**Kick-off: small VTOL mapping drone**

We are to build a quadplane: an electric fixed-wing drone that takes off and lands on four lift rotors and cruises on a separate propeller. The buyer is an integrator who equips survey crews at quarries and fits each crew's own sensor. Plan on 40 aircraft a year.

What the crews need:

- Carry a 170 g sensor that looks straight down. It mounts on four M3 points on a 40 mm square, and its lens barrel is up to 25 mm wide.
- Give the pilot a forward camera view.
- Cruise at about 18 m/s. One flight lasts 20 minutes, two of them in hover, and ends with a fifth of the charge left.
- Aim for 1.8 kg at take-off, sensor included.
- Lift thrust of at least 1.7 times the flying weight, for gusts at the quarry edge.
- Survive a 3 g pull-out.
- Span up to 1.2 m, and length up to 0.9 m over turning propellers, to suit the crews' launch tables.
- Pack into a vehicle with no piece longer than 0.8 m. One person does this at the site, with hand tools and no soldering.
- Work in dry weather from -5 to 40 °C, in full sun.
- One pull from outside must cut power to every propeller. The hand stays at least 100 mm from any disc.
- Crews normally fly from the edge of a raised table, but an unplanned landing on level ground should do no damage.

Build cost should stay under €2,500 per aircraft, with no more than €4,000 for tooling in total. The maker is a small 3D-printing and assembly workshop. Its build chamber is 350 x 350 mm and 420 mm high, and two people do all the assembly by hand.

---

I start with weight, because everything else hangs on it. A pack that can hover and then cruise for 18 minutes is about half a kilogram. Five motors with propellers add 240 g. My ledger of shells, tubes, electronics and screws comes to about 2.07 kg, and the sensor and wiring bring it to 2.37 kg. The 1.8 kg aim is out of reach with this equipment, so I size for 2.37 kg, or 23.2 N, and will report the miss.

**Five discs round one wing**

A conventional tail is the first candidate. It would have to sit behind the rear rotors, out of their wash. For a usual tail volume of 0.4 it needs about 0.06 m², which between the booms means a chord near 146 mm. Added to the rotors' 807 mm and a small gap, that makes about 0.97 m, against 0.9 m allowed. So I go tailless: a swept wing with a reflexed mean line, two elevons and tip fins. The span is 1,046 mm.

Wing, flanks and centre body give 27.5 dm². At 18 m/s the lift coefficient is 23.2 / (0.5 x 1.225 x 18² x 0.275) = 0.43, comfortably below the 0.9 or so at which such a wing stalls.

The lift rotors are 193 mm across, at 215 mm each side and 307 mm ahead and behind. The rear discs set that 307: they clear the trailing edge by about 17 mm in plan and the tail's flank by 28 mm. The front pair mirrors them, so all four share the weight if the centre of gravity lies midway. The battery lies across the nose to bring it there. I estimate 3 mm behind the rotors' middle, still to be checked on the balance. Cruise also needs it ahead of the neutral point, which has to be worked out before release. The sensor hangs near the same point, so changing it hardly moves the trim.

Each rotor carries 5.8 N in hover and gives 11 N at full throttle. Four give 44 N, or 1.9 times the weight. I estimate hover torque at 0.08 N m, so 11 N takes 0.08 x 11 / 5.8 = 0.15 N m. The 2208 motor gives 0.12 N m continuously and 0.18 N m for ten seconds, so full thrust is for gusts only. Its two 4 x 9 x 4 bearings carry the propeller directly. The pusher uses the same motor, which keeps the spares list short. Diagonal lift rotors turn the same way, so that torque differences give yaw.

**Shells without moulds**

Moulded carbon skins would be lighter. But €4,000 has to cover the whole aircraft, and body, tail and two handed wings would each need moulds, plus hours of hand lay-up. The cost aim decides for powder-printed PA12, with bought carbon tubes for the bending loads. Painted nylon also stands the sun better than PLA. Skins are 0.85 to 1 mm, with ribs and frames. The closed shapes need openings in ribs and bulkheads to let the powder out.

The chamber sets the joints. Body and tail together are 536 mm long, so they part at a bonded seam. The body then stands 366 mm high and a wing 379 mm. The deck inside is 2 mm birch plywood, laser-cut: cheap and non-conducting.

**A motor 310 mm ahead of its support**

Each boom passes through a pylon under the wing, and its front motor overhangs by about 310 mm. A 10 x 7 mm tube has a section modulus of 74.6 mm³, so 11 N gives 11 x 310 / 74.6 = 46 MPa. Stiffness matters more; I allow 3 mm at the tip, measured from the pylon's seat. With 200 GPa fibre the tube alone bends 11 x 310³ / (3 x 200,000 x 373) = 1.5 mm. A 10 x 8 mm tube at 100 GPa would bend 3.8 mm. With the pylon's give I estimate 2.4 mm, and wing and body add about 1.1 mm more.

Boom, pylon and both printed mounts are bonded on a milled jig that holds the motor seats level. They are replaced as one spare. Aluminium limiters take the lift motors' screw load, because nylon creeps. The motor's own leads run unbroken through the boom and leave by slots in its neutral plane, inside the pylon.

**Wings that come off at the quarry**

The span exceeds the packed length, so the wings must come off. A 12 x 10 mm main spar and a 6 x 4 mm rear spar cross the body. For 3 g I put 22 N on each wing, 158 mm outside the root: 3.5 N m, or 40 MPa in the main spar even if it works alone. That spar ends 12.5 mm beyond the boom's centre, so it also picks up the rotors. A tube glued into each wing carries on to the tip.

The spars lie loose in reamed sleeves. Nylon shrinks more than carbon: over 675 mm and 30 K that is about 2.2 mm, so the rear spar has 5 mm of end room. Two body tongues enter each wing, with one M3 screw in each. The power and servo contacts mate as the wing slides on. The body's half floats 0.4 mm each way, so the spars carry the wing and the contacts only follow.

Each elevon is about 172 x 41 mm. At 20 m/s and full throw, with a hinge coefficient of 0.5, it needs 0.5 x 245 x 0.00705 x 0.041 = 0.035 N m. The servo is rated at 0.06 and stalls at 0.18 N m. Servo arm and horn are both 17 mm long. The clearances in bores and eyes add up to 0.2 mm, or 0.7 degrees of play.

**Current, heat and one red ring**

Five motors could draw 125 A, but the connectors carry 90 A. The board measures the current, and the flight controller holds the sum to 90 A. A loop key in the right flank feeds both speed controllers, so pulling its red ring stops all five motors whatever the software does. The controls stay alive, because their converters draw ahead of the key.

The lift controller hangs lowest in the stack, and its fan draws outside air through the hatch. The pusher's controller has a finned sink that reaches through the hatch into the airstream. Bullet connectors lie under covers in the wings and inside the body, so a motor changes without soldering.

**Building it**

Prints are reamed, painted and given inserts, as each needs. Boards go on the deck, which enters through the belly. The tail is then bonded on, the spars slide in, and the finished wings follow. Battery and hatch come next, then the propellers, and last the key. In service the hatch opens by two finger latches.

**Against the memo**

- Sensor: met. 170 g is carried in the balance, on four M3 posts 40 mm apart, over a 28 mm opening for the 25 mm barrel. Posts to pane leave 37 mm of depth: is that enough for every crew's sensor? One signal lead drops between the front posts and has to be tied clear of the sensor.
- Forward view: met in the layout, with a camera behind a nose window.
- Speed and endurance: to be tested. Two minutes of hover at an estimated 32 A use 1.07 Ah of the 4 Ah available. Cruise must then average under 9.8 A.
- Take-off mass: missed, at about 2.37 kg, and skids will add to it. Is 1.8 kg a firm limit for you, or can the crews fly a heavier aircraft?
- Lift thrust: 1.9 calculated; to be tested on a low battery.
- 3 g: met for the carbon tubes, which usually bear 400 MPa or more: 40 in the main spar, and 205 in a thin wing tube even if it took the whole 3.5 N m. The printed joints are to be tested.
- Span and length: met, at 1,046 and 807 mm of 1,200 and 900.
- Packing: met. The longest piece is a wing with its boom, about 720 mm of 800 with one blade of each propeller turned inward. Four screws release both wings, with a hex key and no soldering; one person has yet to try it alone.
- Temperature: the spars have room for the cold; controller heat at 40 °C is to be tested, and so is the pack's output at -5 °C. Full sun is open: how hot the charcoal shells and the pack get has to be worked out, and the paint made lighter if that's too much.
- Power cut: met for the power, as one pull stops all five motors. Missed for the hand: the ring lies 119 mm from the nearest disc, but a 90 mm wide hand round it reaches 33 mm further and leaves 86 mm, and less when pulling outward. Before release the key must move to the top of the body, clear of the sensor, where the whole hand stays at least 100 mm from every disc if it comes in over the wing; over the nose, the 237 mm between the front discs would leave it only 73 mm on each side. Its room there has to be worked out, and the pull tried.
- Table edge: met in the layout. The aircraft stands on its pylons and front mounts, or on its skids once it has them, with the pusher beyond the edge.
- Level ground: missed. The pusher's disc reaches 59 mm below the pylons, so such a landing ends on its stopped blades and that propeller is changed. A skid or a folding propeller would cure it; I have spent no mass on either. That must change before release: skids under both booms must reach far enough beyond those 59 mm to keep the disc off the ground when they flex or the tail comes down first, and be tried. Their height and mass have to be worked out, and will cost some thrust margin and endurance. The model doesn't have either change yet: its key is still in the right flank, and it has no skids.
- Build chamber: met, with 379 mm of 420 in height and 312 of 350 in width.
- Cost and tooling: not costed. Printed shells, stock modules, one motor type and simple tooling serve them. Parts, tooling and two people's hours for 40 aircraft a year have to be priced before release.

Two more trade-offs remain. The bay takes a 100 mm battery, not the common 135 mm packs. And the stiff boom tube has no ordinary substitute.

design.py (build123d, millimetres) builds the pieces and their assembly, and ends with product, the parts list, where each made piece names the folder of its shop programs. Its other words: bodies: what moves as one, the first standing still; joins: how the copies of a body hold; joints: a tree, each at 0 in the pose drawn; loops: pins that close a linkage; cables: drawn only; order: each copy with the way it comes from, and how far; show: about six seconds of the product at work; yearly: how many are made in a year; spec: the ratings, loads, sizes and flows of such a product; drives: what moves each axis; tools: tool points with their payload; balances: it walks, flies, swims or balances. Part 1 of 4:

FILE: design.py
"""Tailless VTOL quadplane: a flying wing with four lift rotors on two booms, a pusher and two elevons.

x runs along the span (the left wing is +x), y aft and z up. The airframe's pieces share one
origin, on the chord plane midway between the four lift rotors.
"""
import math
from functools import cache

from build123d import *


CUT, KEEP = Mode.SUBTRACT, Mode.INTERSECT
ON_BASE = (Align.CENTER, Align.CENTER, Align.MIN)
LEFT, RIGHT = SIDES = (1, -1)
UP, DOWN, AFT, AHEAD, OUT, INWARD = (0, 0, 1), (0, 0, -1), (0, 1, 0), (0, -1, 0), (1, 0, 0), (-1, 0, 0)
FAR = 600  # beyond the aircraft
HEIGHT = 77.2  # chord plane over the lowest point, the tip of a pusher blade

# ---- Outer form. A station is: x, leading edge y, trailing edge y, thickness / chord, rise of the nose
CENTRE = (71, -224.5, 311, 0.135, 1)
ROOT = (142, -62.5, 179, 0.11, 0)
TIP = (521, 108, 246, 0.11, 0)
CREASE_X, ROOT_X, TIP_X = CENTRE[0], ROOT[0], TIP[0]
CAMBER, REFLEX = 0.185, 0.78  # the mean line crosses the chord at 78%, which trims the tailless wing
TRAILING_EDGE = 1.0
FIN_T = 2
FIN_FOOT = [(246.5, -1), (235, -15), (124, -16.5)]
FIN_TOP = [(170, 63.5), (223, 63.5)]
FIN_START = 0.14  # share of the tip chord at which the fin's front edge leaves the wing

# ---- Walls and fits of the printed shells
BODY_SKIN, TAIL_SKIN, WING_SKIN, WEB, RIB, END_RIB = 1.0, 0.85, 0.85, 1.2, 0.9, 2
LEDGE = 2.4  # skin under the hatch and the window
BODY_RING, TAIL_RING = (WEB, 9, 0.75), (RIB, 5, 0.9)  # ring frames: thickness, depth, share of the chord that is thick enough for them
PLAY, PRINT_PLAY = 0.3, 0.5  # on diameter or width: round a bought part, and between two printed ones
SPAR_PLAY = 0.1  # in the reamed sleeves of the two spars
LEAD_IN, GRIP = 0.5, 0.04  # GRIP: interference of the plugs and the compression limiters
M3_CLEAR, M2_CLEAR, M2_HEAD_ROOM, TAPPING_PILOT = 3.4, 2.4, 4.6, 1.7
INSERT_L, INSERT_HOLE_L, M3_INSERT_D, M2_INSERT_D, M2_BOSS = 4, 5.5, 4, 3, 6.4

# ---- Body
SPLIT_Y = 135  # bonded seam between body and tail, which fit the printer one at a time
SPIGOT, SPIGOT_L, SPIGOT_Z = (112, 30, 10), 6, 3  # width, height, corner radius
FLANK_PORT = (100, 1.5, 48, 14)  # x, z, length, height
BODY_FRAMES, TAIL_FRAMES = (-125, -60, 0, 55, 115), (180, 240)
BODY_WINDOWS = [(-155, 8, 56, 30), (-92, 12, 56, 50), (-30, 12, 50, 52), (24, 10, 36, 46), (86.5, 5, 42, 40)]  # y, z, length, height
TAIL_WINDOWS = [(160, 1.5, 30, 22), (210, -0.5, 48, 14)]
WINDOW_W, WINDOW_T, WINDOW_FLAT = 16, 1, 1.5
WINDOW_START, WINDOW_RISE = (-224.5, 1.5), 77.5
WINDOW_BENDS = [(19.5, 36), (78.5, 17.5)]  # outer radius, angle
OPENING = (62, -191, 38, 8)  # belly opening: half width, front, rear, corner radius
HATCH, HATCH_LIP, STRINGER_X = (67, -196.5, 44.5, 12), 6, 26  # its rebate
HATCH_ROOM = (1.5, 0.8)  # free at its front and rear edge: the latches locate it, and the prints' error in length goes to the front
HOOK_X, HOOK_W, HOOK_L = 35, 20, 5.5  # two tongues hold the hatch's front edge
# Two U-springs hold its rear edge. Each fills a window in the ledge from end to end, so its catch depends on the window's length alone
LATCH_X, LATCH_Y, LATCH_Z, LATCH_R, LATCH_T, LATCH_W = 30, 46, -5, 5, 2, 14
LATCH_BARB, LATCH_GAP, LATCH_TAB = 2, 0.1, 7  # a finger pushes each tab ahead with about 5 N, and pulls the hatch open by its bead
HATCH_PAD, HATCH_PAD_Y, HATCH_PAD_ROOM = (30, 4, 2), 41.6, 1.4  # a foam strip between the latches, squeezed by 30%, presses the barbs onto the ledge
VENT_PITCH, VENT = 10, (26, 4)
INLET_Y, OUTLET_Y = -95, 210  # cooling air: in through the hatch, out under the tail
DUCT, DUCT_TOP, GRILLE_PITCH = 28, -8, 5.5  # the fan's own inlet in the hatch
PORT_Y, PORT_D, PANE_D, PANE_Z = 10, 28, 34, -21.5  # payload window in the hatch
# Arming key and button lie on top of the right flank, more than 110 mm from every propeller's disc
NICHE_X, NICHE_Z, NICHE_W, KEY_WAY_X = -98, 4, 30, -66  # the key's niche: back wall, floor, width; inner end of its guide
KEY_SHANK, KEY_RING, KEY_SEAT = (35, 24, 13.5), (24, 16, 6), 7  # length, width, height; outside, finger hole, thickness
SWITCH_SPOT, SWITCH_D, SWITCH_PANEL = (0.4, 0.3), 8, (1, 3)  # shares of the flank's width and of its chord; depths under the skin
GUIDE_X, GUIDE_SLOT, GUIDE_LOW, GUIDE_HIGH = 66.5, (5, 11), -8, 16  # cable guides along each wall, under and over the main spar
GUIDES = [(-125, GUIDE_LOW), (0, GUIDE_LOW), (0, GUIDE_HIGH)]
GPS_AT, GPS_TILT = (42, 205, -14.3), 5  # on a cover under the tail, away from the battery's leads
GPS_BAY, GPS_COVER, GPS_SCREWS = (-13.5, 13.5, -13.5, 13.5), (-15.5, 15.5, -22, 22), [(0, -18), (0, 18)]

# ---- Spars and wing joint
MAIN_SPAR = (55, 4, 12, 10, 455)  # y, z, outside, bore, length
REAR_SPAR = (115, 1.5, 6, 4, 675)
SPARS = (MAIN_SPAR, REAR_SPAR)
SLEEVE_L, RUN_OUT = ROOT_X - CREASE_X + WEB, 3  # through each flank; relief for the reamer
# Round the rear spar the nylon shrinks by 2.2 in 30 K of cooling, and may be printed 2 short: 5 of end room leaves 0.8
SPAR_FLOAT, SPAR_STOP = 2.5, 2  # between each end of a spar and its stop; the stop's thickness
BUFFER_L, BUFFER_SQUEEZE = 12, 0.3  # a sponge plug in each end keeps the spar in the middle, and gives way into its bore
WING_TUBE, WING_TUBE_CHORD = (6, 4, 350), 0.3  # outside, bore, length; its place along the chord
COLLAR, ROOT_COLLAR, COLLAR_WALL, TUBE_RELIEF = 12, 30, 1.2, 1.5  # the thin tubes lie in short collars, and free between them
GLUE_PORT = 2  # from the lower skin into each collar of the wing tube
# Two tongues enter each wing. A screw with a locking patch draws a metal sleeve in the wing onto the flange of each tongue's insert, with 0.6 N m
TONGUE_ROWS, TONGUE_Z, TONGUE = (-12, 38), 0, (14, 12, 7)  # length, width, height
WING_SCREW_X, WING_SCREW_GRIP = ROOT_X + 8, 5
WING_SCREWS = [Vector(WING_SCREW_X, y, TONGUE_Z) for y in TONGUE_ROWS]
WING_LIMITER, WING_LIMITER_FLANGE, INSERT_FLANGE = (5.6, 4), (7.5, 0.6), (6, 0.5)  # outside, bore; then diameter, thickness
PLUG_Y, PLUG_Z, PLUG_BODY, PLUG_FLANGE = 86.5, 2, (32, 10, 10), (35, 13, 1.2)
PLUG_POWER = [(5 * k - 12.5, 1.5) for k in range(6)]  # contacts: along y, along z
PLUG_SIGNAL = [(2.54 * k, -2.5) for k in (-1, 0, 1)]
POWER_PIN, SIGNAL_PIN = (2.5, 7), (1, 5)  # diameter, length: the power pins enter first and centre the socket
# The socket floats on two shoulder screws, so that the spars carry the wing and the contacts follow it
FLOAT, EARS, EAR_PITCH, EAR_SEAT = 0.4, (46, 7, 1.8), 39.6, 4.2  # each way; length, width, thickness; depth under the root face
SHOULDER = (3, 2)  # diameter, length
# The boom's leads are plugged in under a cover beside the pylon
WING_BAY_AT, WING_BAY, WING_COVER, WING_COVER_SCREWS = (181, PLUG_Y, -6.5), (-17, 17, -16.5, 16.5), (-19, 19, -23, 23), [(0, -20), (0, 20)]
ROOT_HOLES = [(-40, 22, 10), (20.5, 16, 12), (138, 20, 5)]  # y, length, height
TIP_HOLES = [(128, 18, 6), (178, 18, 6)]  # for the fin's pegs, which are screwed from below
PEG_L, FIN_SCREW_X, FIN_GRIP = 10, TIP_X - 6, 1.5
RIBS = {215: [(-2, 26, 12), (86.5, 44, 14), (155, 16, 5)], 277: [(28, 30, 11), (88, 34, 12), (148, 36, 7)],
        338: [(54, 30, 10), (99, 16, 10), (142, 26, 7)], 405: [(81, 26, 9), (143, 44, 8)], 462: [(105, 24, 8), (160, 40, 7)]}

# ---- Elevons and their linkage
ELEVON_X, ELEVON_END_GAP, COVE_GAP = (339, 515), 2, 0.5
HINGE_CHORD, HINGE_Z, HINGE_ROD = 0.75, 0.2, (2, 195)
HINGE_BORE, HINGE_LAND, HINGE_SPARE = 2.05, 6, 0.5  # reamed, at both ends of the elevon and through the wing's tip; the rod's end room
BUSH, BUSH_FLANGE = (3.5, 5), 5  # no tool reaches the bay's inner end, so a bush is glued in there, lined up by the rod: outside, length
THROW, COLLAR_D, COLLAR_L, END_FLOAT, ROD_TIP = 25, 4.2, 0.8, 0.4, 0.8  # the hinge rod's tip stands out into the fin, to be pulled by
HORN_X, HORN_ARM, HORN_T = 372, 17, 2  # 0.05 of play in each of two bores and two eyes lets the elevon rock by 0.7 degrees
LINK, SERVO_Z = 45, 1.8  # the servo's axis ahead of the hinge and above it
ROD_D, ROD_BEND, ROD_SIDE, ROD_LEG, ROD_HOLE = 1.6, 2.4, 3.6, 7.2, 1.65
SERVO_L, SERVO_W, SERVO_UP, SERVO_DOWN, SERVO_AX = 22.8, 12.2, 6.8, 15.9, 6.1  # 13 g micro servo
SERVO_EARS, SERVO_EAR_T, SERVO_HOLES, SERVO_BOSS, SERVO_ARM_AT = 32.3, 2.5, (-19.2, 8.6), 4, 14.25
SERVO_POST, SERVO_JOINT, SERVO_JOINT_AT = 8.5, (5.2, 3.4, 10), (-19, 16)  # the connector in the servo's lead lies in the opening
BAY = (-31.5, 4.5, -24, 20)  # servo opening: from and to along the hinge, from and to aft of the servo's axis
COVER = (-38.5, 11.5, -26, 22)
COVER_SCREWS, COVER_GRIP = [(-35, -5), (8, -5)], 1.2  # the servo and its cover lie under the wing
COVER_TOP = SERVO_Z - SERVO_W / 2

# ---- Booms, pylons and rotors
BOOM_X, BOOM_Z, BOOM_D, ROTOR_Y = 215, -30, 10, 307
BOOM_BORE = 7  # the long front overhang takes a thick wall of high-modulus fibre
# The motor leads leave by one slot on each side, in the boom's neutral plane and between the pylon's collars
BOOM_SLOTS, BOOM_SLOT = [(1, 44), (-1, 84)], (23, 5)  # side, y; length, height
PYLON_HALF, PYLON_BOTTOM, PYLON_EDGE, PYLON_WALL, PYLON_Y = 10.5, -38.5, 4, 1.2, 61
PYLON_TOP, PYLON_FOOT, PYLON_CORNER = 86, 43, 55  # half lengths, and the radius at the foot
PYLON_FACE = [(-14, 0), (14, -41)]  # the recessed face between the cheeks
PYLON_ROWS, PYLON_BAR, PYLON_GRIP = (20, 130), 9, 4  # two cross bars straddle the spars: their places, width and thickness
PYLON_SEAT_Z = -4  # both bars end in this plane, above the rest of the pylon: it seats in the wing, and in the boom's jig
PYLON_SCREW_X = 14.5  # the screws stand outside the cheeks, free for a straight driver
PYLON_SCREWS = [(BOOM_X + s * PYLON_SCREW_X, y) for y in PYLON_ROWS for s in SIDES]
BULLET = (3.2, 2.35, 15)  # mated 2 mm connectors in the phase leads: diameter, bore, length
PIN_Y, PIN_D, PIN_L, PIN_WALL = 64, 2, 16, 0.4  # slotted spring pin ISO 8752
PAD_W, PAD_T, PAD_FRONT, PAD_BACK, PAD_CORNER, PAD_RISE = 21, 8, 10.5, 25, 5, 3.5
PAD_GRIP, LIMITER, LIMITER_FLANGE = 5, (4.6, 3.2), (6.5, 0.6)  # the motor's screws clamp metal sleeves, not the nylon
# The motor's leads run unbroken through a window and a closed tunnel, whose mouth keeps them off the boom's cut edge
LEAD_WINDOW, LEAD_TUNNEL, LEAD_DROP = (7.2, 7.6, 16), (6, 4.2), 10.5  # width, from, to; diameter, depth of its axis at the window; where the leads come down
SLEEVE_D, SLEEVE_FROM, SLEEVE_TO, BOOM_STOP = 14, 19, 52, 27
BOOM_L, PAD_Z = 2 * (ROTOR_Y - BOOM_STOP), BOOM_Z + PAD_RISE
JIG, JIG_SEAT, JIG_THREAD = (640, 40, 39), 25, (2.5, 6)  # the bar on which a boom is bonded; length of its motor seats; its screws: size, depth
MOTOR_D, MOTOR_FOOT, MOTOR_H, MOTOR_STUD, MOTOR_PCD = 28, 3, 24.5, 14.5, 16  # 2208 outrunner, four M3 on a 16 mm circle
CAN_Z, CROWN_RIM = (5.8, 18.5), 22
STATOR_D, STATOR_Z = 22, (8.3, 16.3)
BEARING, BEARING_Z = (4, 9, 4), (2.1, 14.5)  # size 684
MOTOR_HOLES = [(MOTOR_PCD / 2 * math.cos(a), MOTOR_PCD / 2 * math.sin(a)) for a in map(math.radians, range(45, 360, 90))]
LEAD_R, LEAD_PITCH = 9, 1.8  # where the three phase leads leave the motor's foot
HUB_D, HUB_H, SHAFT_D, WASHER_T = 12, 8, 5, 0.8
HUB_FOOT = (14, 1.5)  # the hub flares out to the crown: diameter, height
# A blade's sections: radius, chord, angle, sweep, height, thickness
BLADE = [(4, 7, 33, 0.6, 4.3, 3), (14, 10.5, 33, 0.4, 4.9, 2.4), (26, 18, 26, -0.7, 5, 2), (42, 19.5, 19.5, -1.2, 5, 1.6),
         (62, 16, 13, -1.5, 5, 1.3), (82, 10.5, 10, -1.9, 5, 1), (92, 6.5, 9, -2.1, 5, 0.8), (96.5, 2.5, 9, -2.3, 5, 0.6)]
# Lift rotors: name, side, end, sense from above (1 is anticlockwise), angle of the first blade.
ROTORS = [("front left", LEFT, -1, 1, 227), ("front right", RIGHT, -1, -1, 264),
          ("rear right", RIGHT, 1, 1, 199), ("rear left", LEFT, 1, -1, 222)]
PUSHER_Z, PUSHER_ANGLE = -1, 110
FAIRING = [(235, 9.3), (312, 12)]  # y, radius
FAIRING_END, FAIRING_R = FAIRING[1]
WALL_T, WALL_BEND, WALL_DROP, WALL_TONGUE = 2, 2, 13.4, (16, 29)  # firewall
WALL_SCREWS, WALL_CENTRE_HOLE, WALL_NOTCH = (13, 23), 6, (7.7, 6)
PUSHER_Y = FAIRING_END + WALL_T

# ---- Deck and what hangs under it
DECK, DECK_Z, DECK_T = (61, -189, 36, 8), 27, 2
DECK_SCREW_X, DECK_ROWS = 56.5, (-156, -60, 28)
DECK_SCREWS = [(s * DECK_SCREW_X, y) for y in DECK_ROWS for s in SIDES]
DECK_WINDOWS = [(0, -156, 26, 34), (-15, -97, 50, 36), (0, -39, 20, 20), (-36, -50, 22, 30), (38, -101, 26, 34), (0, PORT_Y, 26, 26)]  # x, y, width, length
PAYLOAD_POSTS, POST_L = [(s * 20, PORT_Y + t * 20) for s in SIDES for t in SIDES], 10  # M3 on a 40 mm square
BATTERY, BATTERY_Y = (100, 52, 42), DECK_ROWS[0]  # in the nose, which balances the aircraft between its rotors
STOP, STOP_WALL, STOP_PEG, FOAM_T = (9, 30, 14), 1.4, (3, 20), 2  # a padded stop at each end of the pack covers the deck's screw; peg: diameter, spacing
STRAP_X, STRAP_W, STRAP_T, STRAP_SLOT = 28, 16, 1.2, (18, 3)
SPACER_L, PCB_T = 5, 1.6
BOARD_AT, BOARD, BOARD_HOLES, BOARD_HOLE_D = (-15, -96.5), (78, 60, 3), (70, 52), 3.2
XT90_PITCH, XT90_BODY, XT90_PIN_HOLE, XT90_PLUG = 10.9, (24.6, 20.9, 10.5), 3.8, 10  # XT90_PLUG: its length in the socket, and outside
XT90_Y, BATTERY_SOCKET_X, KEY_SOCKET_X = -10, 27, -21  # the battery's socket faces left, the arming key's right
MAIN_PADS, MAIN_PAD_HOLE = [(-11.5, -15.5), (14.5, -15.5)], 3.75  # plus, minus, as seen from above the aircraft
PUSHER_PADS, PUSHER_PAD_HOLE = [(-24, -25.5), (-29, -25.5)], 2.15
SERVO_SOCKETS, LINK_SOCKET = [(35, 17), (-35, 17)], (12.5, 20.5)
STACK_Y, STACK_PITCH, GROMMET = -39, 30.5, (6.5, 4, 6)  # 30.5 mm controller pattern
ESC, ESC_TABS, ESC_PADS = (44, 42), [(-5, -25), (5, -25)], [4 * k - 10 for k in range(6)]
TRANSISTOR_H, FAN_PADS = 1, [(7, 18.5), (9, 18.5)]
SINK, SINK_BASE, SINK_FIN, SINK_PITCH, SINK_FINS = (30, 8), 1.5, 0.8, 2.5, 10  # length, height
FAN, FAN_PITCH, FAN_HOLE, FAN_BORE, FAN_HUB = (25, 25, 10), 20, 2.8, 22.6, 14
FAN_SCREWS = [(s * FAN_PITCH / 2, s * FAN_PITCH / 2) for s in SIDES]
CAPACITOR, CAPACITOR_LEGS = (10, 16), (5, 0.6, 2.5)  # diameter, height; pitch, diameter, length
ESC_CAPACITORS = [(s * 16, -27) for s in SIDES]  # beside the lift controller's supply tabs
CONTROLLER, SOCKET_DEPTH, SIGNAL_PLUG = 38, 4.5, (3, 1.5)  # the plug's length inside and outside
JST = {"SH": (1, 3, 3), "GH": (1.25, 4.5, 4.25)}  # pitch, width beyond the outer poles, height
# The pusher's controller hangs on a stand, so that the fins of its heat sink reach through the hatch into the airstream
PUSHER_ESC_AT, PUSHER_ESC_Z, PUSHER_ESC, PUSHER_LANE, TIE = (-46, 2), -11.5, (17, 36, 6), 4.5, (2.5, 1)
PUSHER_SINK_H, PUSHER_FINS, SINK_ROOM, PUSHER_CAPACITOR_Y = 12, 7, 2, -13  # SINK_ROOM: round it in the hatch's window
STAND_L, STAND_T, STAND_PITCH, STAND_LIP = 14, 2, 22, 2.5  # length of its column, thickness of head and foot, spacing of its screws
STAND_SCREWS = [(PUSHER_ESC_AT[0], PUSHER_ESC_AT[1] + s * STAND_PITCH / 2) for s in SIDES]
VIDEO_AT, VIDEO = (43, -6), (26, 26, 5)
RADIO_AT, RADIO = (42, -64), (13, 19, 4)
CAMERA_Y, CAMERA_Z, CAMERA = -195, 8, (19, 10)  # back of a 19 mm camera, its width and depth
BRACKET_T, BRACKET_SCREW_X = 2, 18
BOARD_Z = DECK_Z - SPACER_L  # back of the power board
PARTS_Z = BOARD_Z - PCB_T
CONTROLLER_Z = BOARD_Z - (GROMMET[2] - PCB_T) / 2
ESC_Z = BOARD_Z - GROMMET[2] - SPACER_L  # the lift controller hangs lowest, with its cooler over the hatch
SINK_Z = ESC_Z - PCB_T - TRANSISTOR_H
KEY_Y, KEY_Z = BOARD_AT[1] + XT90_Y, PARTS_Z - XT90_BODY[2] / 2


# ======================================================================== outer form

def skin_point(station, turn):
    """A point of a station's airfoil: turn runs from -1 (trailing edge, below) through 0 (nose) to 1."""
    x, nose, tail, thickness, rise = station
    chord, u = tail - nose, turn ** 2
    half = 5 * thickness * chord * (0.2969 * u ** 0.5 - 0.126 * u - 0.3516 * u ** 2 + 0.2843 * u ** 3 - 0.1036 * u ** 4)  # NACA four-digit
    mean = CAMBER * chord * u * (1 - u) * (1 - u / REFLEX) + rise * (1 - u)
    return Vector(x, nose + u * chord, mean + math.copysign(half + TRAILING_EDGE / 2 * u, turn))


def turn_at(share):
    return math.sqrt(share)


def wing_station(x):
    f = (x - ROOT_X) / (TIP_X - ROOT_X)
    return tuple(a + f * (b - a) for a, b in zip(ROOT, TIP))


def surface_z(station, y, side):
    """Height of the upper (1) or lower (-1) surface."""
    return skin_point(station, side * turn_at((y - station[1]) / (station[2] - station[1]))).Z


def mean_z(station, y):
    return (surface_z(station, y, 1) + surface_z(station, y, -1)) / 2


def mean_point(station, share):
    return (skin_point(station, turn_at(share)) + skin_point(station, -turn_at(share))) / 2


def airfoil(station, wall=0, last=1, toward=None):
    """A station's section, or what lies a wall's thickness inside it where the skin runs on toward another station."""
    points = []
    for turn in (k / 20 * turn_at(last) for k in range(-20, 21)):
        point = skin_point(station, turn)
        if wall:
            along = skin_point(station, turn + 0.001) - skin_point(station, turn - 0.001)
            inward = Vector(0, along.Z, -along.Y).normalized()
            lean = (skin_point(toward, turn) - point).dot(inward) / (toward[0] - station[0]) if toward else 0
            point += inward * wall * math.hypot(1, lean)
        points.append(point)
    return Face(Wire([Edge.make_spline(points, parameters=list(range(len(points)))), Edge.make_line(points[-1], points[0])]))


def opposite(station):
    return (-station[0], *station[1:])


def lofted(*sections):
    with BuildPart() as form:
        loft(sections, ruled=True)
    return form.part


@cache
def body_form():
    return lofted(*map(airfoil, (opposite(ROOT), opposite(CENTRE), CENTRE, ROOT)))


@cache
def wing_form():
    return lofted(airfoil(ROOT), airfoil(TIP))


@cache
def centre_room(wall, last=0.9, half=CREASE_X):
    return lofted(*(airfoil((s * half, *CENTRE[1:]), wall, last) for s in SIDES))


@cache
def flank_room(side, skin):
    inner, outer = (CENTRE, ROOT) if side == LEFT else (opposite(CENTRE), opposite(ROOT))
    return lofted(airfoil(inner, skin, 0.965, outer), airfoil(outer, skin, 0.965, inner))


# ======================================================================== plain features

def block(x0, x1, y0, y1, z0, z1, plane=Plane.XY):
    corner = (min(x0, x1), min(y0, y1), min(z0, z1))
    return Solid.make_box(abs(x1 - x0), abs(y1 - y0), abs(z1 - z0), Plane(corner)).moved(plane.location)


def rod(start, way, d, length):
    return Solid.make_cylinder(d / 2, length, Plane(Vector(start), z_dir=Vector(way)))


def bore(mouth, way, d, length, lead_in=LEAD_IN):
    """A hole with a lead-in chamfer at its mouth."""
    plane = Plane(Vector(mouth), z_dir=Vector(way))
    return rod(mouth, way, d, length).fuse(Solid.make_cone(d / 2 + lead_in, d / 2, lead_in, plane))


def insert_hole(mouth, way, d=M3_INSERT_D):
    return bore(mouth, way, d, INSERT_HOLE_L, 0.3)


def across(x):
    """The plane of a rib: its x is the aircraft's y, its y the aircraft's z."""
    return Plane.YZ.offset(x)


def athwart(y):
    """The plane of a frame: its x and y are the aircraft's x and z, and it faces ahead."""
    return Plane.XZ.offset(-y)


def plan(outline, z0, z1, grow=0):
    """A prism over an outline (half width, front, rear, corner radius)."""
    half, front, rear, corner = outline
    with BuildPart() as prism:
        with BuildSketch(Plane.XY.offset(z0)):
            with Locations((0, (front + rear) / 2)):
                RectangleRounded(2 * (half + grow), rear - front + 2 * grow, corner + grow)
        extrude(amount=z1 - z0)
    return prism.part


def vents(y, pitch=VENT_PITCH):
    with BuildPart() as slots:
        with BuildSketch(Plane.XY.offset(DUCT_TOP)):
            with Locations((0, y)), GridLocations(pitch, 0, 5, 1):
                SlotOverall(*VENT, rotation=90)
        extrude(amount=-30)
    return slots.part


def root_pocket(way, *steps):
    """Room for one half of the wing connector, from the root face inward (-1) or outward (1). A step is: width, height, depth, play."""
    with BuildPart() as seat:
        for width, height, depth, play in steps:
            with BuildSketch(across(ROOT_X)):
                with Locations((PLUG_Y, PLUG_Z)):
                    RectangleRounded(width + play, height + play, 2)
            extrude(amount=way * depth)
    return seat.part


def key_prism(x0, x1, grow):
    """The section of the arming key's shank, between two places along the span."""
    with BuildPart() as prism:
        with BuildSketch(across(x0)):
            with Locations((KEY_Y, KEY_Z)):
                RectangleRounded(KEY_SHANK[1] + 2 * grow, KEY_SHANK[2] + 2 * grow, 1.5 + grow)
        extrude(amount=x1 - x0)
    return prism.part


def cover_prism(plane, outline, z0, z1, grow=0):
    """A cover or its opening: from and to along the plane's x, and along its y."""
    a0, a1, b0, b1 = outline
    with BuildPart() as prism:
        with BuildSketch(plane.offset(z0)):
            with Locations(((a0 + a1) / 2, (b0 + b1) / 2)):
                RectangleRounded(a1 - a0 + 2 * grow, b1 - b0 + 2 * grow, 2 + grow)
        extrude(amount=z1 - z0)
    return prism.part


def screw_seat(spot, way, grip, clear, head_room):
    """A clearance hole that leaves grip of wall between the spot and the screw's head, which lies along way."""
    return [rod(spot, way, clear, 20), rod(Vector(spot) + Vector(way) * grip, way, head_room, 20)]


def both_sides(shape):
    return [shape, shape.mirror(Plane.YZ)]


# ======================================================================== body

def window_band(outside, inside, width, past=0):
    """The nose window's curve as a solid between two depths under the skin, and longer by past at each end."""
    spot, heading = Vector(*WINDOW_START), WINDOW_RISE
    ahead = lambda degrees: Vector(math.cos(math.radians(degrees)), math.sin(math.radians(degrees)))
    marks = [(spot - ahead(heading) * past, heading)]
    for radius, angle in WINDOW_BENDS:
        centre = spot + ahead(heading) * WINDOW_FLAT + ahead(heading - 90) * radius
        marks += [(centre + ahead(h + 90) * radius, h) for h in (heading, heading - angle / 2, heading - angle)]
        spot, heading = marks[-1]
    marks.append((spot + ahead(heading) * (WINDOW_FLAT + past), heading))
    with BuildPart() as band:
        with BuildSketch(Plane.YZ):
            with BuildLine():
                outer, inner = ([p + ahead(h - 90) * depth for p, h in marks] for depth in (outside, inside))
                for p in (outer, inner):
                    Line(p[0], p[1])
                    ThreePointArc(p[1:4])
                    Line(p[3], p[4])
                    ThreePointArc(p[4:7])
                    Line(p[6], p[7])
                Line(outer[0], inner[0])
                Line(outer[-1], inner[-1])
            make_face()
        extrude(amount=width / 2, both=True)
    return band.part


def make_nose_window():
    with BuildPart() as window:
        add(window_band(0, WINDOW_T, WINDOW_W))
    return window.part


def belly(y, depth=0):
    """A point in the side view, at a depth inside the lower skin."""
    return y, surface_z(CENTRE, y, -1) + depth


def flank_plane(share_across, share):
    """The plane that touches the top of the right flank."""
    inner, outer = (skin_point(opposite(station), turn_at(share)) for station in (CENTRE, ROOT))
    return Plane(inner + (outer - inner) * share_across, x_dir=AFT, z_dir=Vector(AFT).cross(outer - inner))


SWITCH_WAY = flank_plane(*SWITCH_SPOT).z_dir
SWITCH_SEAT, SWITCH_BACK = (flank_plane(*SWITCH_SPOT).offset(-depth).origin for depth in SWITCH_PANEL)
FLOAT_SEATS = [Vector(ROOT_X - EAR_SEAT, PLUG_Y + s * EAR_PITCH / 2, PLUG_Z) for s in SIDES]


def niche(grow):
    """The step in the right flank in which the key's ring lies. It is open to the side, so rain runs out."""
    with BuildPart() as step:
        with BuildSketch(across(NICHE_X + grow)):
            with Locations((KEY_Y, NICHE_Z - grow)):
                RectangleRounded(NICHE_W + 2 * grow, 60, 4 + grow, align=(Align.CENTER, Align.MIN))
        extrude(amount=-60)
    return step.part


def bulkhead(y, way):
    """The wall on one side of the seam, with a powder port in each flank."""
    x, z, length, height = FLANK_PORT
    with BuildPart() as wall:
        with BuildSketch(athwart(y)):
            Rectangle(FAR, FAR)
            with Locations((x, z), (-x, z)):
                SlotOverall(length, height, mode=CUT)
        extrude(amount=-way * WEB)
    return wall.part


def spigot(grow, y0, y1):
    width, height, corner = SPIGOT
    with BuildPart() as collar:
        with BuildSketch(athwart(y0)):
            with Locations((0, SPIGOT_Z)):
                RectangleRounded(width + 2 * grow, height + 2 * grow, corner + grow)
        extrude(amount=y0 - y1)
    return collar.part


def hollow(skin, ring, frames, windows):
    """The room in the centre section and both flanks, less the ring frames and the pierced webs under the creases."""
    thick, depth, last = ring
    with BuildPart() as rings:
        add([block(-FAR, FAR, y - thick / 2, y + thick / 2, -FAR, FAR) for y in frames])
        add(centre_room(depth, last, CREASE_X + 1), mode=CUT)
    with BuildPart() as room:
        add(centre_room(skin, 0.99, CREASE_X - WEB))
        add(rings.part, mode=CUT)
        add([flank_room(side, skin) for side in SIDES])
        add(both_sides(block(ROOT_X - END_RIB, FAR, -FAR, FAR, -FAR, FAR)), mode=CUT)
        for side in SIDES:
            with BuildSketch(across(side * CREASE_X)):
                for y, z, length, height in windows:
                    with Locations((y, z)):
                        RectangleRounded(length, height, min(length, height) / 3)
            extrude(amount=-side * WEB)
    return room.part


def cable_guides(y, z):
    width, height = GUIDE_SLOT
    with BuildPart() as guide:
        add(block(GUIDE_X - width / 2 - 1.5, CREASE_X - WEB / 2, y - 1.5, y + 1.5, z - height / 2 - 1.5, z + height / 2 + 1.5))
        with BuildSketch(athwart(y)):
            with Locations((GUIDE_X, z)):
                RectangleRounded(width, height, 1)
        extrude(amount=2, both=True, mode=CUT)
    return both_sides(guide.part)


HATCH_PAD_Z = belly(HATCH_PAD_Y, BODY_SKIN + HATCH_PAD_ROOM)[1]


def pad_pocket(grow, above):
    """The room of the hatch's foam strip in the rear ledge, or the boss round it."""
    half_length, half_width = HATCH_PAD[0] / 2 + grow, HATCH_PAD[1] / 2 + grow
    return block(-half_length, half_length, HATCH_PAD_Y - half_width, HATCH_PAD_Y + half_width, -40, HATCH_PAD_Z + above)


def make_body():
    with BuildPart() as ledges:
        add(block(-CREASE_X + WEB, CREASE_X - WEB, HATCH[1] - 3, HATCH[2] + 2, -FAR, -5))
        add(both_sides(block(LATCH_X - LATCH_W, LATCH_X + LATCH_W, HATCH[2], MAIN_SPAR[0], -FAR, -5)))
        add(block(-WINDOW_W / 2 - 3, WINDOW_W / 2 + 3, -FAR, OPENING[1] - 1, -3, FAR))
        add(centre_room(LEDGE), mode=CUT)
    with BuildPart() as room:
        add(hollow(BODY_SKIN, BODY_RING, BODY_FRAMES, BODY_WINDOWS))
        add(bulkhead(SPLIT_Y, -1), mode=CUT)
        add([ledges.part, pad_pocket(PRINT_PLAY / 2 + WEB, WEB)], mode=CUT)
        for y, z, d, _, _ in SPARS:  # sleeves and shear webs through the flanks
            add(both_sides(rod((CREASE_X - WEB, y, z), OUT, d + SPAR_PLAY + 2 * WEB, FAR)), mode=CUT)
            add(both_sides(block(CREASE_X, FAR, y - RIB / 2, y + RIB / 2, -FAR, FAR)), mode=CUT)
        for y in TONGUE_ROWS:
            add(both_sides(block(ROOT_X - 5, FAR, y - TONGUE[1], y + TONGUE[1], -FAR, FAR)), mode=CUT)
        add(both_sides(block(ROOT_X - EAR_SEAT - WEB, FAR, MAIN_SPAR[0], REAR_SPAR[0], -FAR, FAR)), mode=CUT)
        add([boss for spot in FLOAT_SEATS for boss in both_sides(rod(spot, INWARD, M2_BOSS, INSERT_HOLE_L + 1))], mode=CUT)
        add([rod((x, y, DECK_Z + DECK_T), UP, 8, 40) for x, y in DECK_SCREWS], mode=CUT)
        add([rod((s * BRACKET_SCREW_X, CAMERA_Y, CAMERA_Z), AHEAD, 8, 40) for s in SIDES], mode=CUT)
        add([rod(SWITCH_BACK, SWITCH_WAY, 18, 10), niche(WEB), key_prism(NICHE_X, KEY_WAY_X, PRINT_PLAY + BODY_SKIN)], mode=CUT)
        for y, z in GUIDES:
            add(cable_guides(y, z), mode=CUT)
    with BuildPart() as rebate:
        add(plan(HATCH, -40, -5))
        add(centre_room(BODY_SKIN + 0.1), mode=CUT)
    with BuildPart() as body:
        add(body_form())
        add(room.part, mode=CUT)
        add(block(-FAR, FAR, SPLIT_Y, FAR, -FAR, FAR), mode=CUT)
        add(spigot(0, SPLIT_Y - WEB, SPLIT_Y + SPIGOT_L))
        chamfer(body.faces().sort_by(Axis.Y)[-1].edges(), 0.4)
        add(spigot(-WEB, SPLIT_Y - 2 * WEB, SPLIT_Y + SPIGOT_L), mode=CUT)
        # belly opening, with the hatch's rebate, a window for each latch and a pocket for the foam strip
        add(rebate.part, mode=CUT)
        add(plan(OPENING, -40, -5), mode=CUT)
        half = LATCH_W / 2 + PRINT_PLAY
        add(both_sides(block(LATCH_X - half, LATCH_X + half, LATCH_Y - LATCH_R, LATCH_Y + LATCH_R + LATCH_GAP, -40, -5)), mode=CUT)
        add(pad_pocket(PRINT_PLAY / 2, 0), mode=CUT)
        # nose window
        add(window_band(-3, WINDOW_T + 0.05, WINDOW_W + PRINT_PLAY, PRINT_PLAY / 2), mode=CUT)
        add(window_band(0, 5, WINDOW_W - 4, -1.2), mode=CUT)
        # wing joints
        length, width, height = TONGUE
        for spot in WING_SCREWS:
            with BuildPart(mode=Mode.PRIVATE) as tongue:
                add(block(ROOT_X, ROOT_X + length, spot.Y - width / 2, spot.Y + width / 2, TONGUE_Z, TONGUE_Z + height))
                chamfer(tongue.faces().sort_by(Axis.X)[-1].edges(), 1)
                add([rod(spot, UP, INSERT_FLANGE[0] + PRINT_PLAY, INSERT_FLANGE[1]), rod(spot, UP, M3_INSERT_D, INSERT_FLANGE[1] + INSERT_HOLE_L)], mode=CUT)
            add(both_sides(tongue.part))
        add(both_sides(root_pocket(-1, (*PLUG_BODY, 2 * FLOAT + 0.2), (*EARS[:2], EAR_SEAT, 2 * FLOAT + 0.2))), mode=CUT)
        add([hole for spot in FLOAT_SEATS for hole in both_sides(insert_hole(spot, INWARD, M2_INSERT_D))], mode=CUT)
        for y, z, d, _, _ in SPARS:
            add(both_sides(bore((ROOT_X, y, z), INWARD, d + SPAR_PLAY, SLEEVE_L)), mode=CUT)
        # arming key and button, and inserts
        add([niche(0), key_prism(NICHE_X, KEY_WAY_X, PRINT_PLAY)], mode=CUT)
        add([rod(SWITCH_BACK, SWITCH_WAY, SWITCH_D + 0.2, 10), rod(SWITCH_SEAT, SWITCH_WAY, 12, 10)], mode=CUT)
        add([insert_hole((x, y, DECK_Z + DECK_T), UP) for x, y in DECK_SCREWS], mode=CUT)
        add([insert_hole((s * BRACKET_SCREW_X, CAMERA_Y, CAMERA_Z), AHEAD) for s in SIDES], mode=CUT)
    return body.part


def fairing_cone(wall=0, end=FAIRING_END):
    (y0, r0), (y1, r1) = FAIRING
    return Solid.make_cone(r0 - wall, r0 + (r1 - r0) * (end - y0) / (y1 - y0) - wall, end - y0, Plane((0, y0, PUSHER_Z), z_dir=AFT))


GPS_PLANE = Plane(GPS_AT, x_dir=OUT, z_dir=Vector(UP).rotate(Axis.X, GPS_TILT))
GPS_SEATS = [GPS_PLANE.from_local_coords((a, b, 0)) for a, b in GPS_SCREWS]


def make_tail():
    keel_z, keel_y, keel_half = PUSHER_Z - WALL_DROP, PUSHER_Y - WALL_TONGUE[1] - 1, WALL_TONGUE[0] / 2
    with BuildPart() as room:
        add(hollow(TAIL_SKIN, TAIL_RING, TAIL_FRAMES, TAIL_WINDOWS))
        add(fairing_cone(WEB, keel_y + 1))
        add(block(-FAIRING_R - 1, FAIRING_R + 1, keel_y, FAR, -FAR, FAR), mode=CUT)
        add(bulkhead(SPLIT_Y, 1), mode=CUT)
        add(spigot(PRINT_PLAY / 2 + WEB, SPLIT_Y, SPLIT_Y + SPIGOT_L), mode=CUT)
        add(cover_prism(GPS_PLANE, GPS_COVER, -10, WEB, WEB), mode=CUT)
        add([rod(p, GPS_PLANE.z_dir, M2_BOSS, INSERT_HOLE_L + 1) for p in GPS_SEATS], mode=CUT)
    with BuildPart() as tail:
        add(body_form())
        add(fairing_cone())
        with BuildSketch(Plane.YZ):  # keel for the firewall's tongue
            Polygon((keel_y - 30, -6), (keel_y, keel_z), (FAIRING_END - 2, keel_z), (FAIRING_END, keel_z + 2), (FAIRING_END, -6), (keel_y, -3), align=None)
        extrude(amount=keel_half, both=True)
        add(room.part, mode=CUT)
        add(block(-FAR, FAR, -FAR, SPLIT_Y, -FAR, FAR), mode=CUT)
        add(spigot(PRINT_PLAY / 2, SPLIT_Y, SPLIT_Y + SPIGOT_L), mode=CUT)
        add(vents(OUTLET_Y), mode=CUT)
        add([cover_prism(GPS_PLANE, GPS_COVER, -10, 0, PRINT_PLAY / 2), cover_prism(GPS_PLANE, GPS_BAY, -10, WEB + 1)], mode=CUT)
        add([insert_hole(p, GPS_PLANE.z_dir, M2_INSERT_D) for p in GPS_SEATS], mode=CUT)
        # room for the motor's screw heads and shaft end, and the way of its leads, whose connectors leave by the middle
        add([rod((x, FAIRING_END, PUSHER_Z + z), AHEAD, 6, 2.2) for x, z in MOTOR_HOLES], mode=CUT)
        add([rod((0, FAIRING_END, PUSHER_Z), AHEAD, WALL_CENTRE_HOLE, 4), rod((0, FAIRING_END - 4, PUSHER_Z), AHEAD, 13, FAIRING_END - keel_y)], mode=CUT)
        with BuildSketch(athwart(FAIRING_END)):
            with Locations((-LEAD_R, PUSHER_Z)):
                SlotOverall(2 * LEAD_PITCH + 2.4, 2.4, rotation=90)
                Rectangle(LEAD_R, 2.4, align=(Align.MIN, Align.CENTER))
        extrude(amount=FAIRING_END - keel_y + 6, mode=CUT)
        add([insert_hole((0, PUSHER_Y - d, keel_z), UP) for d in WALL_SCREWS], mode=CUT)
    return tail.part


def make_receiver_cover():
    with BuildPart() as cover:
        add(cover_prism(GPS_PLANE, GPS_COVER, -10, 0))
        add(body_form(), mode=KEEP)
        for spot in GPS_SEATS:
            add(screw_seat(spot, -GPS_PLANE.z_dir, COVER_GRIP, M2_CLEAR, M2_HEAD_ROOM), mode=CUT)
    return cover.part


def hatch_latches():
    """Each is a U-spring that stands on the hatch. Its free leg carries the barb, and ends outside in the tab."""
    front, rear = LATCH_Y - LATCH_R, LATCH_Y + LATCH_R
    tip = rear + LATCH_GAP + LATCH_BARB
    skin, catch = belly(rear)[1], belly(tip, LEDGE)[1]
    with BuildPart() as latch:
        with BuildSketch(across(LATCH_X)):
            with Locations((LATCH_Y, LATCH_Z)):
                Circle(LATCH_R)
                Circle(LATCH_R - LATCH_T, mode=CUT)
                Rectangle(FAR, FAR, align=(Align.CENTER, Align.MAX), mode=CUT)
            for y, foot in ((front, skin), (rear - LATCH_T, skin - LATCH_TAB)):
                with Locations((y, foot)):
                    Rectangle(LATCH_T, LATCH_Z - foot, align=Align.MIN)
            Polygon((rear, catch), (tip, catch), (tip, catch + 0.8), (rear, catch + 6), align=None)
            with Locations((rear, skin - LATCH_TAB + 1.5)):
                Circle(1.6)
            root = front + LATCH_T  # a wedge on the outside stiffens the skin under the fixed leg
            Polygon(belly(root - 14, BODY_SKIN / 2), belly(root - 4, -2), belly(root, -2), belly(root, BODY_SKIN / 2), align=None)
        extrude(amount=LATCH_W / 2, both=True)
    return both_sides(latch.part)


def hatch_hooks():
    """The tongues lie on the ledge with their tips, and leave room at their roots for the hatch to tilt."""
    root, tip = OPENING[1] + HATCH_ROOM[0] + 0.7, OPENING[1] - HOOK_L
    with BuildPart() as hook:
        with BuildSketch(across(HOOK_X)):
            Polygon(belly(root, LEDGE + 0.7), belly(root, HATCH_LIP - 0.5), belly(tip, LEDGE + 2), belly(tip, LEDGE + 0.6),
                    belly(tip + 1, LEDGE - 0.1), belly(tip + 2, LEDGE - 0.1), align=None)
        extrude(amount=HOOK_W / 2, both=True)
        add(centre_room(LEDGE), mode=KEEP)
    return both_sides(hook.part)


def hatch_plan(outline, inset=0):
    """What the hatch takes of an outline of the body."""
    half, front, rear, corner = outline
    return plan((half - PLAY, front + HATCH_ROOM[0], rear - HATCH_ROOM[1], corner), -40, -5, -inset)


def sink_window(grow):
    """The way of the pusher's heat sink through the hatch."""
    half_width, half_length = PUSHER_ESC[0] / 2, PUSHER_ESC[1] / 2
    return cover_prism(Plane((*PUSHER_ESC_AT, 0)), (-half_width, half_width, -half_length, half_length), -40, -5, SINK_ROOM + grow)


def make_hatch():
    with BuildPart() as inside:
        add(centre_room(BODY_SKIN))
        with BuildPart(mode=CUT):  # a lip that enters the opening, cross ribs, two stringers, and a rim round the heat sink's window
            add(hatch_plan(OPENING))
            add(hatch_plan(OPENING, RIB), mode=CUT)
            add([block(-OPENING[0] + 1, OPENING[0] - 1, y - RIB / 2, y + RIB / 2, -40, -5) for y in BODY_FRAMES[:2] + (-20,)])
            add(both_sides(block(STRINGER_X - RIB / 2, STRINGER_X + RIB / 2, BODY_FRAMES[0], OPENING[2] - 1, -40, -5)))
            add(sink_window(RIB))
            add(centre_room(HATCH_LIP), mode=CUT)
        with BuildSketch(Plane.XY.offset(DUCT_TOP)):  # a duct up to the fan, so that it draws outside air
            with Locations((0, STACK_Y)):
                RectangleRounded(DUCT + 2 * RIB, DUCT + 2 * RIB, 2 + RIB)
                RectangleRounded(DUCT, DUCT, 2, mode=CUT)
        extrude(amount=-20, mode=CUT)
        add(rod((0, PORT_Y, PANE_Z + WINDOW_T), DOWN, PANE_D + 3, 10), mode=CUT)
    with BuildPart() as hatch:
        add(body_form())
        add(hatch_plan(HATCH), mode=KEEP)
        add(inside.part, mode=CUT)
        add([vents(INLET_Y), vents(STACK_Y, GRILLE_PITCH), sink_window(0)], mode=CUT)
        add([rod((0, PORT_Y, 0), DOWN, PORT_D, 40), rod((0, PORT_Y, PANE_Z), UP, PANE_D + PLAY, 5)], mode=CUT)
        add([*hatch_latches(), *hatch_hooks()])
    return hatch.part


def make_payload_pane():
    with BuildPart() as pane:
        Cylinder(PANE_D / 2, WINDOW_T, align=ON_BASE)
    return pane.part


def firewall_outline(bottom):
    """The firewall's face, down to the given edge, with the motor's pattern and a notch for its leads."""
    with BuildSketch() as face:
        Circle(FAIRING_R)
        Rectangle(WALL_TONGUE[0], -bottom, align=(Align.CENTER, Align.MAX))
        with Locations((0, bottom)):
            Rectangle(FAR, FAR, align=(Align.CENTER, Align.MAX), mode=CUT)
        with Locations((-WALL_NOTCH[0] - FAIRING_R / 2, 0)):
            RectangleRounded(FAIRING_R, WALL_NOTCH[1], 1, mode=CUT)
        Circle(WALL_CENTRE_HOLE / 2, mode=CUT)
        with Locations(*MOTOR_HOLES):
            Circle(M3_CLEAR / 2, mode=CUT)
    return face.sketch


def make_firewall():
    width, reach = WALL_TONGUE
    bend_y, bend_z = WALL_BEND - WALL_DROP, WALL_T + WALL_BEND
    with BuildPart() as wall:
        extrude(firewall_outline(bend_y), amount=WALL_T)
        with BuildSketch(Plane.YZ):
            with Locations((bend_y, bend_z)):
                Circle(WALL_BEND + WALL_T)
                Circle(WALL_BEND, mode=CUT)
                Rectangle(FAR, FAR, align=Align.MAX, mode=KEEP)
        extrude(amount=width / 2, both=True)
        add(block(-width / 2, width / 2, -WALL_DROP - WALL_T, -WALL_DROP, bend_z, reach))
        add([rod((0, -WALL_DROP, z), AHEAD, M3_CLEAR, WALL_T) for z in WALL_SCREWS], mode=CUT)
    return wall.part


def make_deck():
    half, front, rear, corner = DECK
    with BuildPart() as deck:
        with BuildSketch():
            with Locations((0, (front + rear) / 2)):
                RectangleRounded(2 * half, rear - front, corner)
            for x, y, width, length in DECK_WINDOWS:
                with Locations((x, y)):
                    RectangleRounded(width, length, 5, mode=CUT)
            with Locations(*DECK_SCREWS, *PAYLOAD_POSTS, *BOARD_SCREWS, *STACK_SCREWS, *STAND_SCREWS):
                Circle(M3_CLEAR / 2, mode=CUT)
            with Locations((0, BATTERY_Y)), GridLocations(2 * DECK_SCREW_X, STOP_PEG[1], 2, 2):
                Circle((STOP_PEG[0] + PLAY) / 2, mode=CUT)
            with Locations((0, BATTERY_Y)), GridLocations(2 * STRAP_X, BATTERY[1] + STRAP_SLOT[1], 2, 2):
                RectangleRounded(*STRAP_SLOT, 0.5, mode=CUT)
        extrude(amount=DECK_T)
    return deck.part


def make_battery_stop():
    """It stands on z = 0, round the deck's screw; the pack lies toward -x."""
    length, width, height = STOP
    with BuildPart() as stop:
        with BuildSketch(Plane.XZ):
            Polygon((-length / 2, 0), (length / 2, 0), (length / 2, DECK_T + 1), (STOP_WALL - length / 2 + 1, height), (-length / 2, height), align=None)
        extrude(amount=width / 2, both=True)
        add(block(STOP_WALL - length / 2, length, STOP_WALL - width / 2, width / 2 - STOP_WALL, DECK_T, height), mode=CUT)
        add(rod((0, 0, 0), UP, M3_CLEAR, DECK_T), mode=CUT)
        add([rod((0, s * STOP_PEG[1] / 2, 0), DOWN, STOP_PEG[0], DECK_T - 0.2) for s in SIDES])
        chamfer(stop.edges().group_by(Axis.Z)[0], 0.4)
    return stop.part

def make_controller_stand():
    """An I-column whose head lies under the deck, on z = 0. The pusher's controller is tied to its foot, between two lips."""
    width, foot, tie_way = PUSHER_ESC[0], PUSHER_ESC_Z - DECK_Z, TIE[0] + 1
    seats = [(0, s * STAND_PITCH / 2, 0) for s in SIDES]
    with BuildPart() as stand:
        with BuildSketch():
            RectangleRounded(width, STAND_PITCH + 8, 4)
        extrude(amount=-STAND_T)
        with BuildSketch():
            Rectangle(WEB, STAND_L)
            with GridLocations(0, STAND_L - WEB, 1, 2):
                Rectangle(width, WEB)
        extrude(amount=foot)
        add([rod(seat, DOWN, 8.4, INSERT_HOLE_L + 1) for seat in seats])
        half = (width + PLAY) / 2
        add(block(-half - WEB, half + WEB, -STAND_L / 2, STAND_L / 2, foot - STAND_LIP, foot + STAND_T))
        add(block(-half, half, -STAND_L, STAND_L, foot - STAND_LIP, foot), mode=CUT)
        chamfer([e for e in stand.edges().group_by(Axis.Z)[0] if abs(abs(e.center().X) - half) < 0.01], 0.3)
        # the tie passes through the web, and down both sides
        add(block(-width, width, -tie_way / 2, tie_way / 2, foot + STAND_T, foot + STAND_T + 2 * TIE[1]), mode=CUT)
        add(both_sides(block(width / 2, width, -tie_way / 2, tie_way / 2, foot - STAND_LIP, foot + STAND_T)), mode=CUT)
        add([insert_hole(seat, DOWN) for seat in seats], mode=CUT)
    return stand.part


def make_key_grip():
    """The arming plug is glued into its mouth, which lies on x = 0; the ring is toward +x."""
    (length, width, height), (outside, finger, thick) = KEY_SHANK, KEY_RING
    plug_w, plug_h = XT90_BODY[1] + PLAY, XT90_BODY[2] + PLAY
    with BuildPart() as grip:
        with BuildSketch(Plane.YZ):
            RectangleRounded(width, height, 1.5)
        extrude(amount=length)
        chamfer(grip.edges().group_by(Axis.X)[0], LEAD_IN)
        with BuildSketch():
            with Locations((length + finger / 2 + 2, 0)):
                Circle(outside / 2 - 0.5)
                Rectangle(outside / 2, finger, align=(Align.MAX, Align.CENTER))
                Circle(finger / 2, mode=CUT)
        extrude(amount=thick / 2, both=True)
        add(block(0, KEY_SEAT, -plug_w / 2, plug_w / 2, -plug_h / 2, plug_h / 2), mode=CUT)
        add(block(0, length - 2, 1 - plug_w / 2, plug_w / 2 - 1, -plug_h / 2, plug_h / 2), mode=CUT)
    return grip.part


def make_camera_bracket():
    """A back plate with two cheeks; z points aft, from the plane of the camera's back."""
    width, depth = CAMERA
    with BuildPart() as bracket:
        with BuildSketch():
            RectangleRounded(2 * BRACKET_SCREW_X + 8, 12, 4)
            with GridLocations(2 * BRACKET_SCREW_X, 0, 2, 1):
                Circle(M3_CLEAR / 2, mode=CUT)
            RectangleRounded(10, 6, 2, mode=CUT)  # for the camera's plug
        extrude(amount=BRACKET_T)
        add(both_sides(block(width / 2, width / 2 + BRACKET_T, -5, 5, -depth, 0)))
        chamfer([e for e in bracket.edges().group_by(Axis.Z)[0] if abs(abs(e.center().X) - width / 2) < 0.01], LEAD_IN)
        add(rod((-width, 0, -depth / 2), OUT, M2_CLEAR, 2 * width), mode=CUT)
    return bracket.part


def make_power_board():
    """The bare board. It hangs parts down, so its y runs against the aircraft's."""
    with BuildPart() as board:
        with BuildSketch():
            RectangleRounded(*BOARD)
            with GridLocations(*BOARD_HOLES, 2, 2):
                Circle(BOARD_HOLE_D / 2, mode=CUT)
            for pads, d in ((BATTERY_PINS + KEY_PINS, XT90_PIN_HOLE), (MAIN_PADS, MAIN_PAD_HOLE), (PUSHER_PADS, PUSHER_PAD_HOLE)):
                with Locations(*[(x, -y) for x, y in pads]):
                    Circle(d / 2, mode=CUT)
        extrude(amount=PCB_T)
    return board.part


BATTERY_PINS, KEY_PINS = ([(x, XT90_Y + s * XT90_PITCH / 2) for s in SIDES] for x in (BATTERY_SOCKET_X, KEY_SOCKET_X))
BOARD_SCREWS = [(BOARD_AT[0] + s * BOARD_HOLES[0] / 2, BOARD_AT[1] + t * BOARD_HOLES[1] / 2) for s in SIDES for t in SIDES]
STACK_SCREWS = [(s * STACK_PITCH / 2, STACK_Y + t * STACK_PITCH / 2) for s in SIDES for t in SIDES]


# ======================================================================== wings (the left one is drawn)

def hinge_point(x):
    return Vector(x, mean_point(wing_station(x), HINGE_CHORD).Y, HINGE_Z)


HINGE_WAY = (hinge_point(TIP_X) - hinge_point(ROOT_X)).normalized()
HORN_PLANE = Plane(hinge_point(HORN_X), x_dir=HINGE_WAY, z_dir=UP)  # x along the hinge, y aft
SERVO_PLANE = Plane(HORN_PLANE.from_local_coords((0, -LINK, 0)), x_dir=HINGE_WAY, z_dir=UP)
HINGE_ROD_START = hinge_point(TIP_X) - HINGE_WAY * (HINGE_ROD[1] - ROD_TIP)
HINGE_MOUTHS = [hinge_point(x) + HINGE_WAY * way * COLLAR_L for x, way in zip(ELEVON_X, SIDES)]  # faces of the bush's flange and of the tip's thrust collar
BUSH_SEAT = hinge_point(ELEVON_X[0])
TUBE_WAY = (mean_point(TIP, WING_TUBE_CHORD) - mean_point(ROOT, WING_TUBE_CHORD)).normalized()
TUBE_START = mean_point(TIP, WING_TUBE_CHORD) - TUBE_WAY * (WING_TUBE[2] + 2)


def nose_radius(x):
    station = wing_station(x)
    return skin_point(station, turn_at(HINGE_CHORD)).Z - mean_point(station, HINGE_CHORD).Z


def cove(x0, x1, grow=0):
    """What the wing leaves free for the elevon: a round cove between two lips, and all behind it."""
    ends = (x0 - 5, x1 + 5)
    start, end = map(hinge_point, ends)
    radii = [nose_radius(x) + COVE_GAP + grow for x in ends]
    lips = [(x, hinge_point(x).Y - 0.7 * nose_radius(x) - grow) for x in ends]
    with BuildPart() as bay:
        with BuildSketch():
            Polygon(*lips, (ends[1], FAR), (ends[0], FAR), align=None)
        extrude(amount=20, both=True)
        add(Solid.make_cone(*radii, (end - start).length, Plane(start, x_dir=UP, z_dir=HINGE_WAY)))
        add(block(x0, x1, -FAR, FAR, -FAR, FAR), mode=KEEP)
    return bay.part


def rib(x0, x1, holes):
    with BuildPart() as plate:
        with BuildSketch(across(x0)):
            Rectangle(FAR, FAR)
            for y, length, height in holes:
                with Locations((y, mean_z(wing_station(x0), y))):
                    SlotOverall(length, height, mode=CUT)
        extrude(amount=x1 - x0)
    return plate.part


def fin_pegs(shrink, length):
    with BuildPart() as pegs:
        with BuildSketch(across(TIP_X)):
            for y, long, high in TIP_HOLES:
                with Locations((y, mean_z(TIP, y))):
                    SlotOverall(long - shrink, high - shrink)
        extrude(amount=-length)
    return pegs.part


FIN_SEATS = [Vector(FIN_SCREW_X, y, mean_z(TIP, y) - (high - PRINT_PLAY) / 2) for y, _, high in TIP_HOLES]  # under the pegs


def pylon_bar(y, grow, above, below):
    """One of the pylon's cross bars or its pocket, above and below the face on which it seats."""
    with BuildPart() as bar:
        with BuildSketch(Plane.XY.offset(PYLON_SEAT_Z + above)):
            with Locations((BOOM_X, y)):
                SlotOverall(2 * PYLON_SCREW_X + PYLON_BAR + 2 * grow, PYLON_BAR + 2 * grow)
        extrude(amount=-above - below)
    return bar.part


def spar_stop(spar):
    """Where a spar's socket ends in the wing."""
    return spar[4] / 2 + SPAR_FLOAT


def on_tube(x):
    return TUBE_START + TUBE_WAY * (x - TUBE_START.X) / TUBE_WAY.X


def on_rear_spar(x):
    return Vector(x, *REAR_SPAR[:2])


# Each thin tube's collars, as their two ends in the order in which the tube passes them
RIB_COLLARS = [(x - COLLAR / 2, x + COLLAR / 2) for x in RIBS]
SPAR_COLLARS = [(on_rear_spar(a), on_rear_spar(b)) for a, b in
                [(ROOT_X, ROOT_X + ROOT_COLLAR), *RIB_COLLARS[:2], (REAR_SPAR[4] / 2 - COLLAR, spar_stop(REAR_SPAR) + SPAR_STOP)]]
TUBE_COLLARS = [(on_tube(b), on_tube(a)) for a, b in
                [(TIP_X - 2 * COLLAR, TIP_X), *RIB_COLLARS[:0:-1], (TUBE_START.X - WEB, RIB_COLLARS[0][1])]]
# Bores that are reamed: mouth, way, diameter, depth
WING_BORES = [((ROOT_X, *MAIN_SPAR[:2]), OUT, MAIN_SPAR[2] + SPAR_PLAY, spar_stop(MAIN_SPAR) - RUN_OUT / 2 - ROOT_X),
              ((ROOT_X, *REAR_SPAR[:2]), OUT, REAR_SPAR[2] + SPAR_PLAY, ROOT_COLLAR + 1),
              (hinge_point(TIP_X), -HINGE_WAY, HINGE_BORE, (hinge_point(TIP_X) - HINGE_MOUTHS[1]).length + 1)]
ELEVON_BORES = [(mouth + HINGE_WAY * way * END_FLOAT, HINGE_WAY * way, HINGE_BORE, HINGE_LAND + 1) for mouth, way in zip(HINGE_MOUTHS, SIDES)]
WING_BAY_PLANE = Plane(WING_BAY_AT)
WING_COVER_SEATS = [WING_BAY_PLANE.from_local_coords((a, b, 0)) for a, b in WING_COVER_SCREWS]


def collars(spans, d):
    return [rod(a, b - a, d + PLAY + 2 * COLLAR_WALL, (b - a).length) for a, b in spans]


def reliefs(spans, d):
    """The free room between a tube's collars, from which the powder falls out, and each collar's lead-in."""
    gaps = [(a, b) for (_, a), (b, _) in zip(spans, spans[1:])]
    return [*[rod(a, b - a, d + TUBE_RELIEF, (b - a).length) for a, b in gaps], *[bore(b, b - a, d + PLAY, 1) for a, b in gaps]]
